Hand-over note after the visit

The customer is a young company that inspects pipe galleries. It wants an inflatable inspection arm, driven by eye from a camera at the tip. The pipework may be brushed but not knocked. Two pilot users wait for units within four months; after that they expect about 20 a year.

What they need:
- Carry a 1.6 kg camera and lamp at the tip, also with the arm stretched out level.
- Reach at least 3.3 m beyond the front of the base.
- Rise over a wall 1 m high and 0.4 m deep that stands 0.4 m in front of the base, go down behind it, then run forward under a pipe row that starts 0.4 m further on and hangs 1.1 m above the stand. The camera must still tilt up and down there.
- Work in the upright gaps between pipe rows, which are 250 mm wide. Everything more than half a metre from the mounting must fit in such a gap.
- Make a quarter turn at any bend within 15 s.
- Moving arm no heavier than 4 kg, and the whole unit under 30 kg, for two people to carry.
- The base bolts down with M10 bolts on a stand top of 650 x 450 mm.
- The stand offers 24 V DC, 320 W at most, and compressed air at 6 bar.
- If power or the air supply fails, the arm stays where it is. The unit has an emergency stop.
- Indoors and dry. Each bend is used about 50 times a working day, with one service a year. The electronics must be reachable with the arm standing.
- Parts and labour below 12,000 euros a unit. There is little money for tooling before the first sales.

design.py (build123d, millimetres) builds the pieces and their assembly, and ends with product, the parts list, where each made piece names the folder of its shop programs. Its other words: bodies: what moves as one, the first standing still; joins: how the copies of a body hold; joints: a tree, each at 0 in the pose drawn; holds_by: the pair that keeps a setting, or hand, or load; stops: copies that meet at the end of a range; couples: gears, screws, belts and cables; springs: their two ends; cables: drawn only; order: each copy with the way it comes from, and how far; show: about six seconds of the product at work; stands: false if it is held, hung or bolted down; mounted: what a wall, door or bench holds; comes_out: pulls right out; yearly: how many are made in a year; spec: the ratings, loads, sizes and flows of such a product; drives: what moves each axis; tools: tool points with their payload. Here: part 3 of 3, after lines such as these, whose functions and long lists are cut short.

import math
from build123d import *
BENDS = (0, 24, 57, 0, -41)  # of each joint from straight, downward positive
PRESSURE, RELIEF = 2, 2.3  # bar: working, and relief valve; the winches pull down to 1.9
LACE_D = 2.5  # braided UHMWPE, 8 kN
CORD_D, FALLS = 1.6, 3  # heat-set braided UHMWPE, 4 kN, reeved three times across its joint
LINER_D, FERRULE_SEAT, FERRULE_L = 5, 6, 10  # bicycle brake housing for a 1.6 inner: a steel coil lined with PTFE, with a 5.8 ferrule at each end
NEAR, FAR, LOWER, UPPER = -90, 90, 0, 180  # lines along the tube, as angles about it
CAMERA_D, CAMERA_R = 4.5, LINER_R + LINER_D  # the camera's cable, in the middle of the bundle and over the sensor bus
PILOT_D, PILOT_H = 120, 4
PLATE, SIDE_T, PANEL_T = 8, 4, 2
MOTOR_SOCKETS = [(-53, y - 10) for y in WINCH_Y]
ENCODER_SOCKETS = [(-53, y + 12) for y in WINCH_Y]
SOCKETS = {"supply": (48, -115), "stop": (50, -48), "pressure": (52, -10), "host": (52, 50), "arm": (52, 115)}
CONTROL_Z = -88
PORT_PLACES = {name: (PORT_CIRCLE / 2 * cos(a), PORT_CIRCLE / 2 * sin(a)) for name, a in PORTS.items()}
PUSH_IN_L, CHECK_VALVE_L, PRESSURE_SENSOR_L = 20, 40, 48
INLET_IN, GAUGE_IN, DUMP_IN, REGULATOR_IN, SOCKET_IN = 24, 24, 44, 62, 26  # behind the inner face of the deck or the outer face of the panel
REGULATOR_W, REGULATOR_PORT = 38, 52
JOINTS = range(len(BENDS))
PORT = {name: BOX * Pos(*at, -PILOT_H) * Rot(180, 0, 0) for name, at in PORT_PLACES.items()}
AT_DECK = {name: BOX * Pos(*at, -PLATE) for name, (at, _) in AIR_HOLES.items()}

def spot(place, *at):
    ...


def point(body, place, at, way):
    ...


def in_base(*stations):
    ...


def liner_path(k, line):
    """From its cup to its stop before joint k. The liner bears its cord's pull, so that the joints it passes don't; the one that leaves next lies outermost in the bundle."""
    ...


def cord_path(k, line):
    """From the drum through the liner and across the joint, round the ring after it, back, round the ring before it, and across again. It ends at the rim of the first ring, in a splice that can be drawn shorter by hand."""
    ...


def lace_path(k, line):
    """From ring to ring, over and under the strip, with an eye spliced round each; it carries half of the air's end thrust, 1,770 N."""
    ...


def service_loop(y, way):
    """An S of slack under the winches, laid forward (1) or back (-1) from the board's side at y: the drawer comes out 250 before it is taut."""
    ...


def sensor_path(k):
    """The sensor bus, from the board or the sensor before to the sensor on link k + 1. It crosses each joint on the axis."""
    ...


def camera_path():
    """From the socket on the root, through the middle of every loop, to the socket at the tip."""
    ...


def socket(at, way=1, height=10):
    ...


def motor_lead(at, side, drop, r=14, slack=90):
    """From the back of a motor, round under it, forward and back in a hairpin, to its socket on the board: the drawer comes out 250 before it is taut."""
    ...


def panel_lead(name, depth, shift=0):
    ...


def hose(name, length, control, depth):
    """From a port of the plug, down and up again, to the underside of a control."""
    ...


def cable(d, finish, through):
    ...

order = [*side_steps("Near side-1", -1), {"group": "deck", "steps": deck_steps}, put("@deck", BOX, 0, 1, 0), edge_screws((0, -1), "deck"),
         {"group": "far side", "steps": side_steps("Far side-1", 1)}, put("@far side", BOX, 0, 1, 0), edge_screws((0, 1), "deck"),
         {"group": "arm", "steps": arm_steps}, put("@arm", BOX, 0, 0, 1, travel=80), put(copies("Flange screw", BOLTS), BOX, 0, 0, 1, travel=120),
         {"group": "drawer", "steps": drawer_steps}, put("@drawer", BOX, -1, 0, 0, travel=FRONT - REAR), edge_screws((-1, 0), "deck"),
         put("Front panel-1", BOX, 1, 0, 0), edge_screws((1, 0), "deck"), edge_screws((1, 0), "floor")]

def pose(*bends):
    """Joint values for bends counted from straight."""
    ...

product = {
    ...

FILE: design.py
    # Rails. 24 V, 15 A from an outside supply: supply socket, two 2.5 mm2 wires, fuse F1 on the board.
    # Motor rail, 24 V, 11.2 A: behind relay K1, whose coil runs through the stop button; it feeds five H-bridges, limited to 2.23 A each.
    # Brake rail, 24 V, 1.3 A: fuse F3 (3 A), then the stop button's own contact; it feeds five brake outputs (0.25 A each) and K1's coil, and has no path from the motors.
    # Stop: both rails drop whatever the controller does, the brakes close, and the check valve keeps the air in. The controller doesn't pull under 190 kPa.
    # Logic rail, 5 V, 1 A: from a converter on the board; it feeds the controller, five encoders, the pressure sensor and five link sensors.
    # Each motor and its brake: one 4-core lead to its bridge and output. Each encoder: one 4-core lead to two inputs.
    # Pressure sensor: 3-core lead to an analogue input. Link sensors: one 4-core RS-485 bus. Host socket: 4-core RS-485 lead.
    # Camera: four pairs from socket to socket, two for the picture and two for 24 V, which an outside lead brings to the root through a 1 A fuse.
    # Air: inlet, filter regulator (200 kPa), check valve, root plug; gauge, dump valve, relief valve and sensor open into the plug.
    "cables": [
        *(cable(CORD_D, "white", cord_path(k, line)) for k in JOINTS for line in (UPPER, LOWER)),
        *(cable(LINER_D, "white plastic", liner_path(k, line)) for k in JOINTS for line in (UPPER, LOWER)),
        *(cable(LACE_D, "dark grey", lace_path(k, line)) for k in JOINTS for line in (NEAR, FAR)),
        *(cable(3.5, "white plastic", sensor_path(k)) for k in JOINTS),
        cable(CAMERA_D, "black plastic", camera_path()),
        *(cable(4.5, "black rubber", motor_lead(at, 1, 0)) for at in MOTOR_SOCKETS),
        *(cable(3.5, "grey plastic", motor_lead(at, -1, 5)) for at in ENCODER_SOCKETS),
        cable(3.5, "red plastic", panel_lead("supply", 14 + PANEL_T, 3.6)), cable(3.5, "black plastic", panel_lead("supply", 14 + PANEL_T, -3.6)),
        *(cable(1.6, "yellow plastic", panel_lead("stop", SOCKET_IN, shift)) for shift in (-1.25, 1.25)),
        cable(4, "grey plastic", panel_lead("host", 14 + PANEL_T)),
        cable(3.5, "grey plastic", [*in_base(((*PORT_PLACES["sensor"], -PILOT_H - PRESSURE_SENSOR_L), (0, 0, -1)), ((-60, -20, CONTROL_Z), (-0.3, -1, 0)), *service_loop(SOCKETS["pressure"][1], -1)), socket(SOCKETS["pressure"], -1)]),
        cable(8, "blue plastic", [point("base", AT_DECK["inlet"], (0, 0, -INLET_IN), (0, 0, -1)), point("base", AT_DECK["regulator"], (REGULATOR_W / 2 + 4, 0, -REGULATOR_PORT), (-1, 0, 0))]),
        cable(8, "blue plastic", hose("inlet", CHECK_VALVE_L, "regulator", REGULATOR_IN)),
        cable(8, "blue plastic", hose("gauge", PUSH_IN_L, "gauge", GAUGE_IN)),
        cable(8, "blue plastic", hose("dump", PUSH_IN_L, "dump", DUMP_IN)),
    ],
    "order": order,
    "show": [{"move": pose(-15, 10, 25, 30, 10), "seconds": 2}, {"move": pose(20, -20, 60, 55, 50), "seconds": 2}, {"move": pose(*BENDS), "seconds": 3}],
    "stands": False,
    "mounted": ["Near side-1", "Far side-1"],
    "spec": {"grams": 22000,
             "volts": 24, "watts": 320, "mates": [["Root plug-1", "G1/4"]],
             "loads": [{"in": "Root plug-1", "bar": RELIEF}],
             "flows": [{"of": "air", "bar": PRESSURE, "in": spot(PORT["inlet"], 0, 0, CHECK_VALVE_L - 3), "out": spot(PORT["dump"], 0, 0, PUSH_IN_L - 3), "bore": 5}]},
}
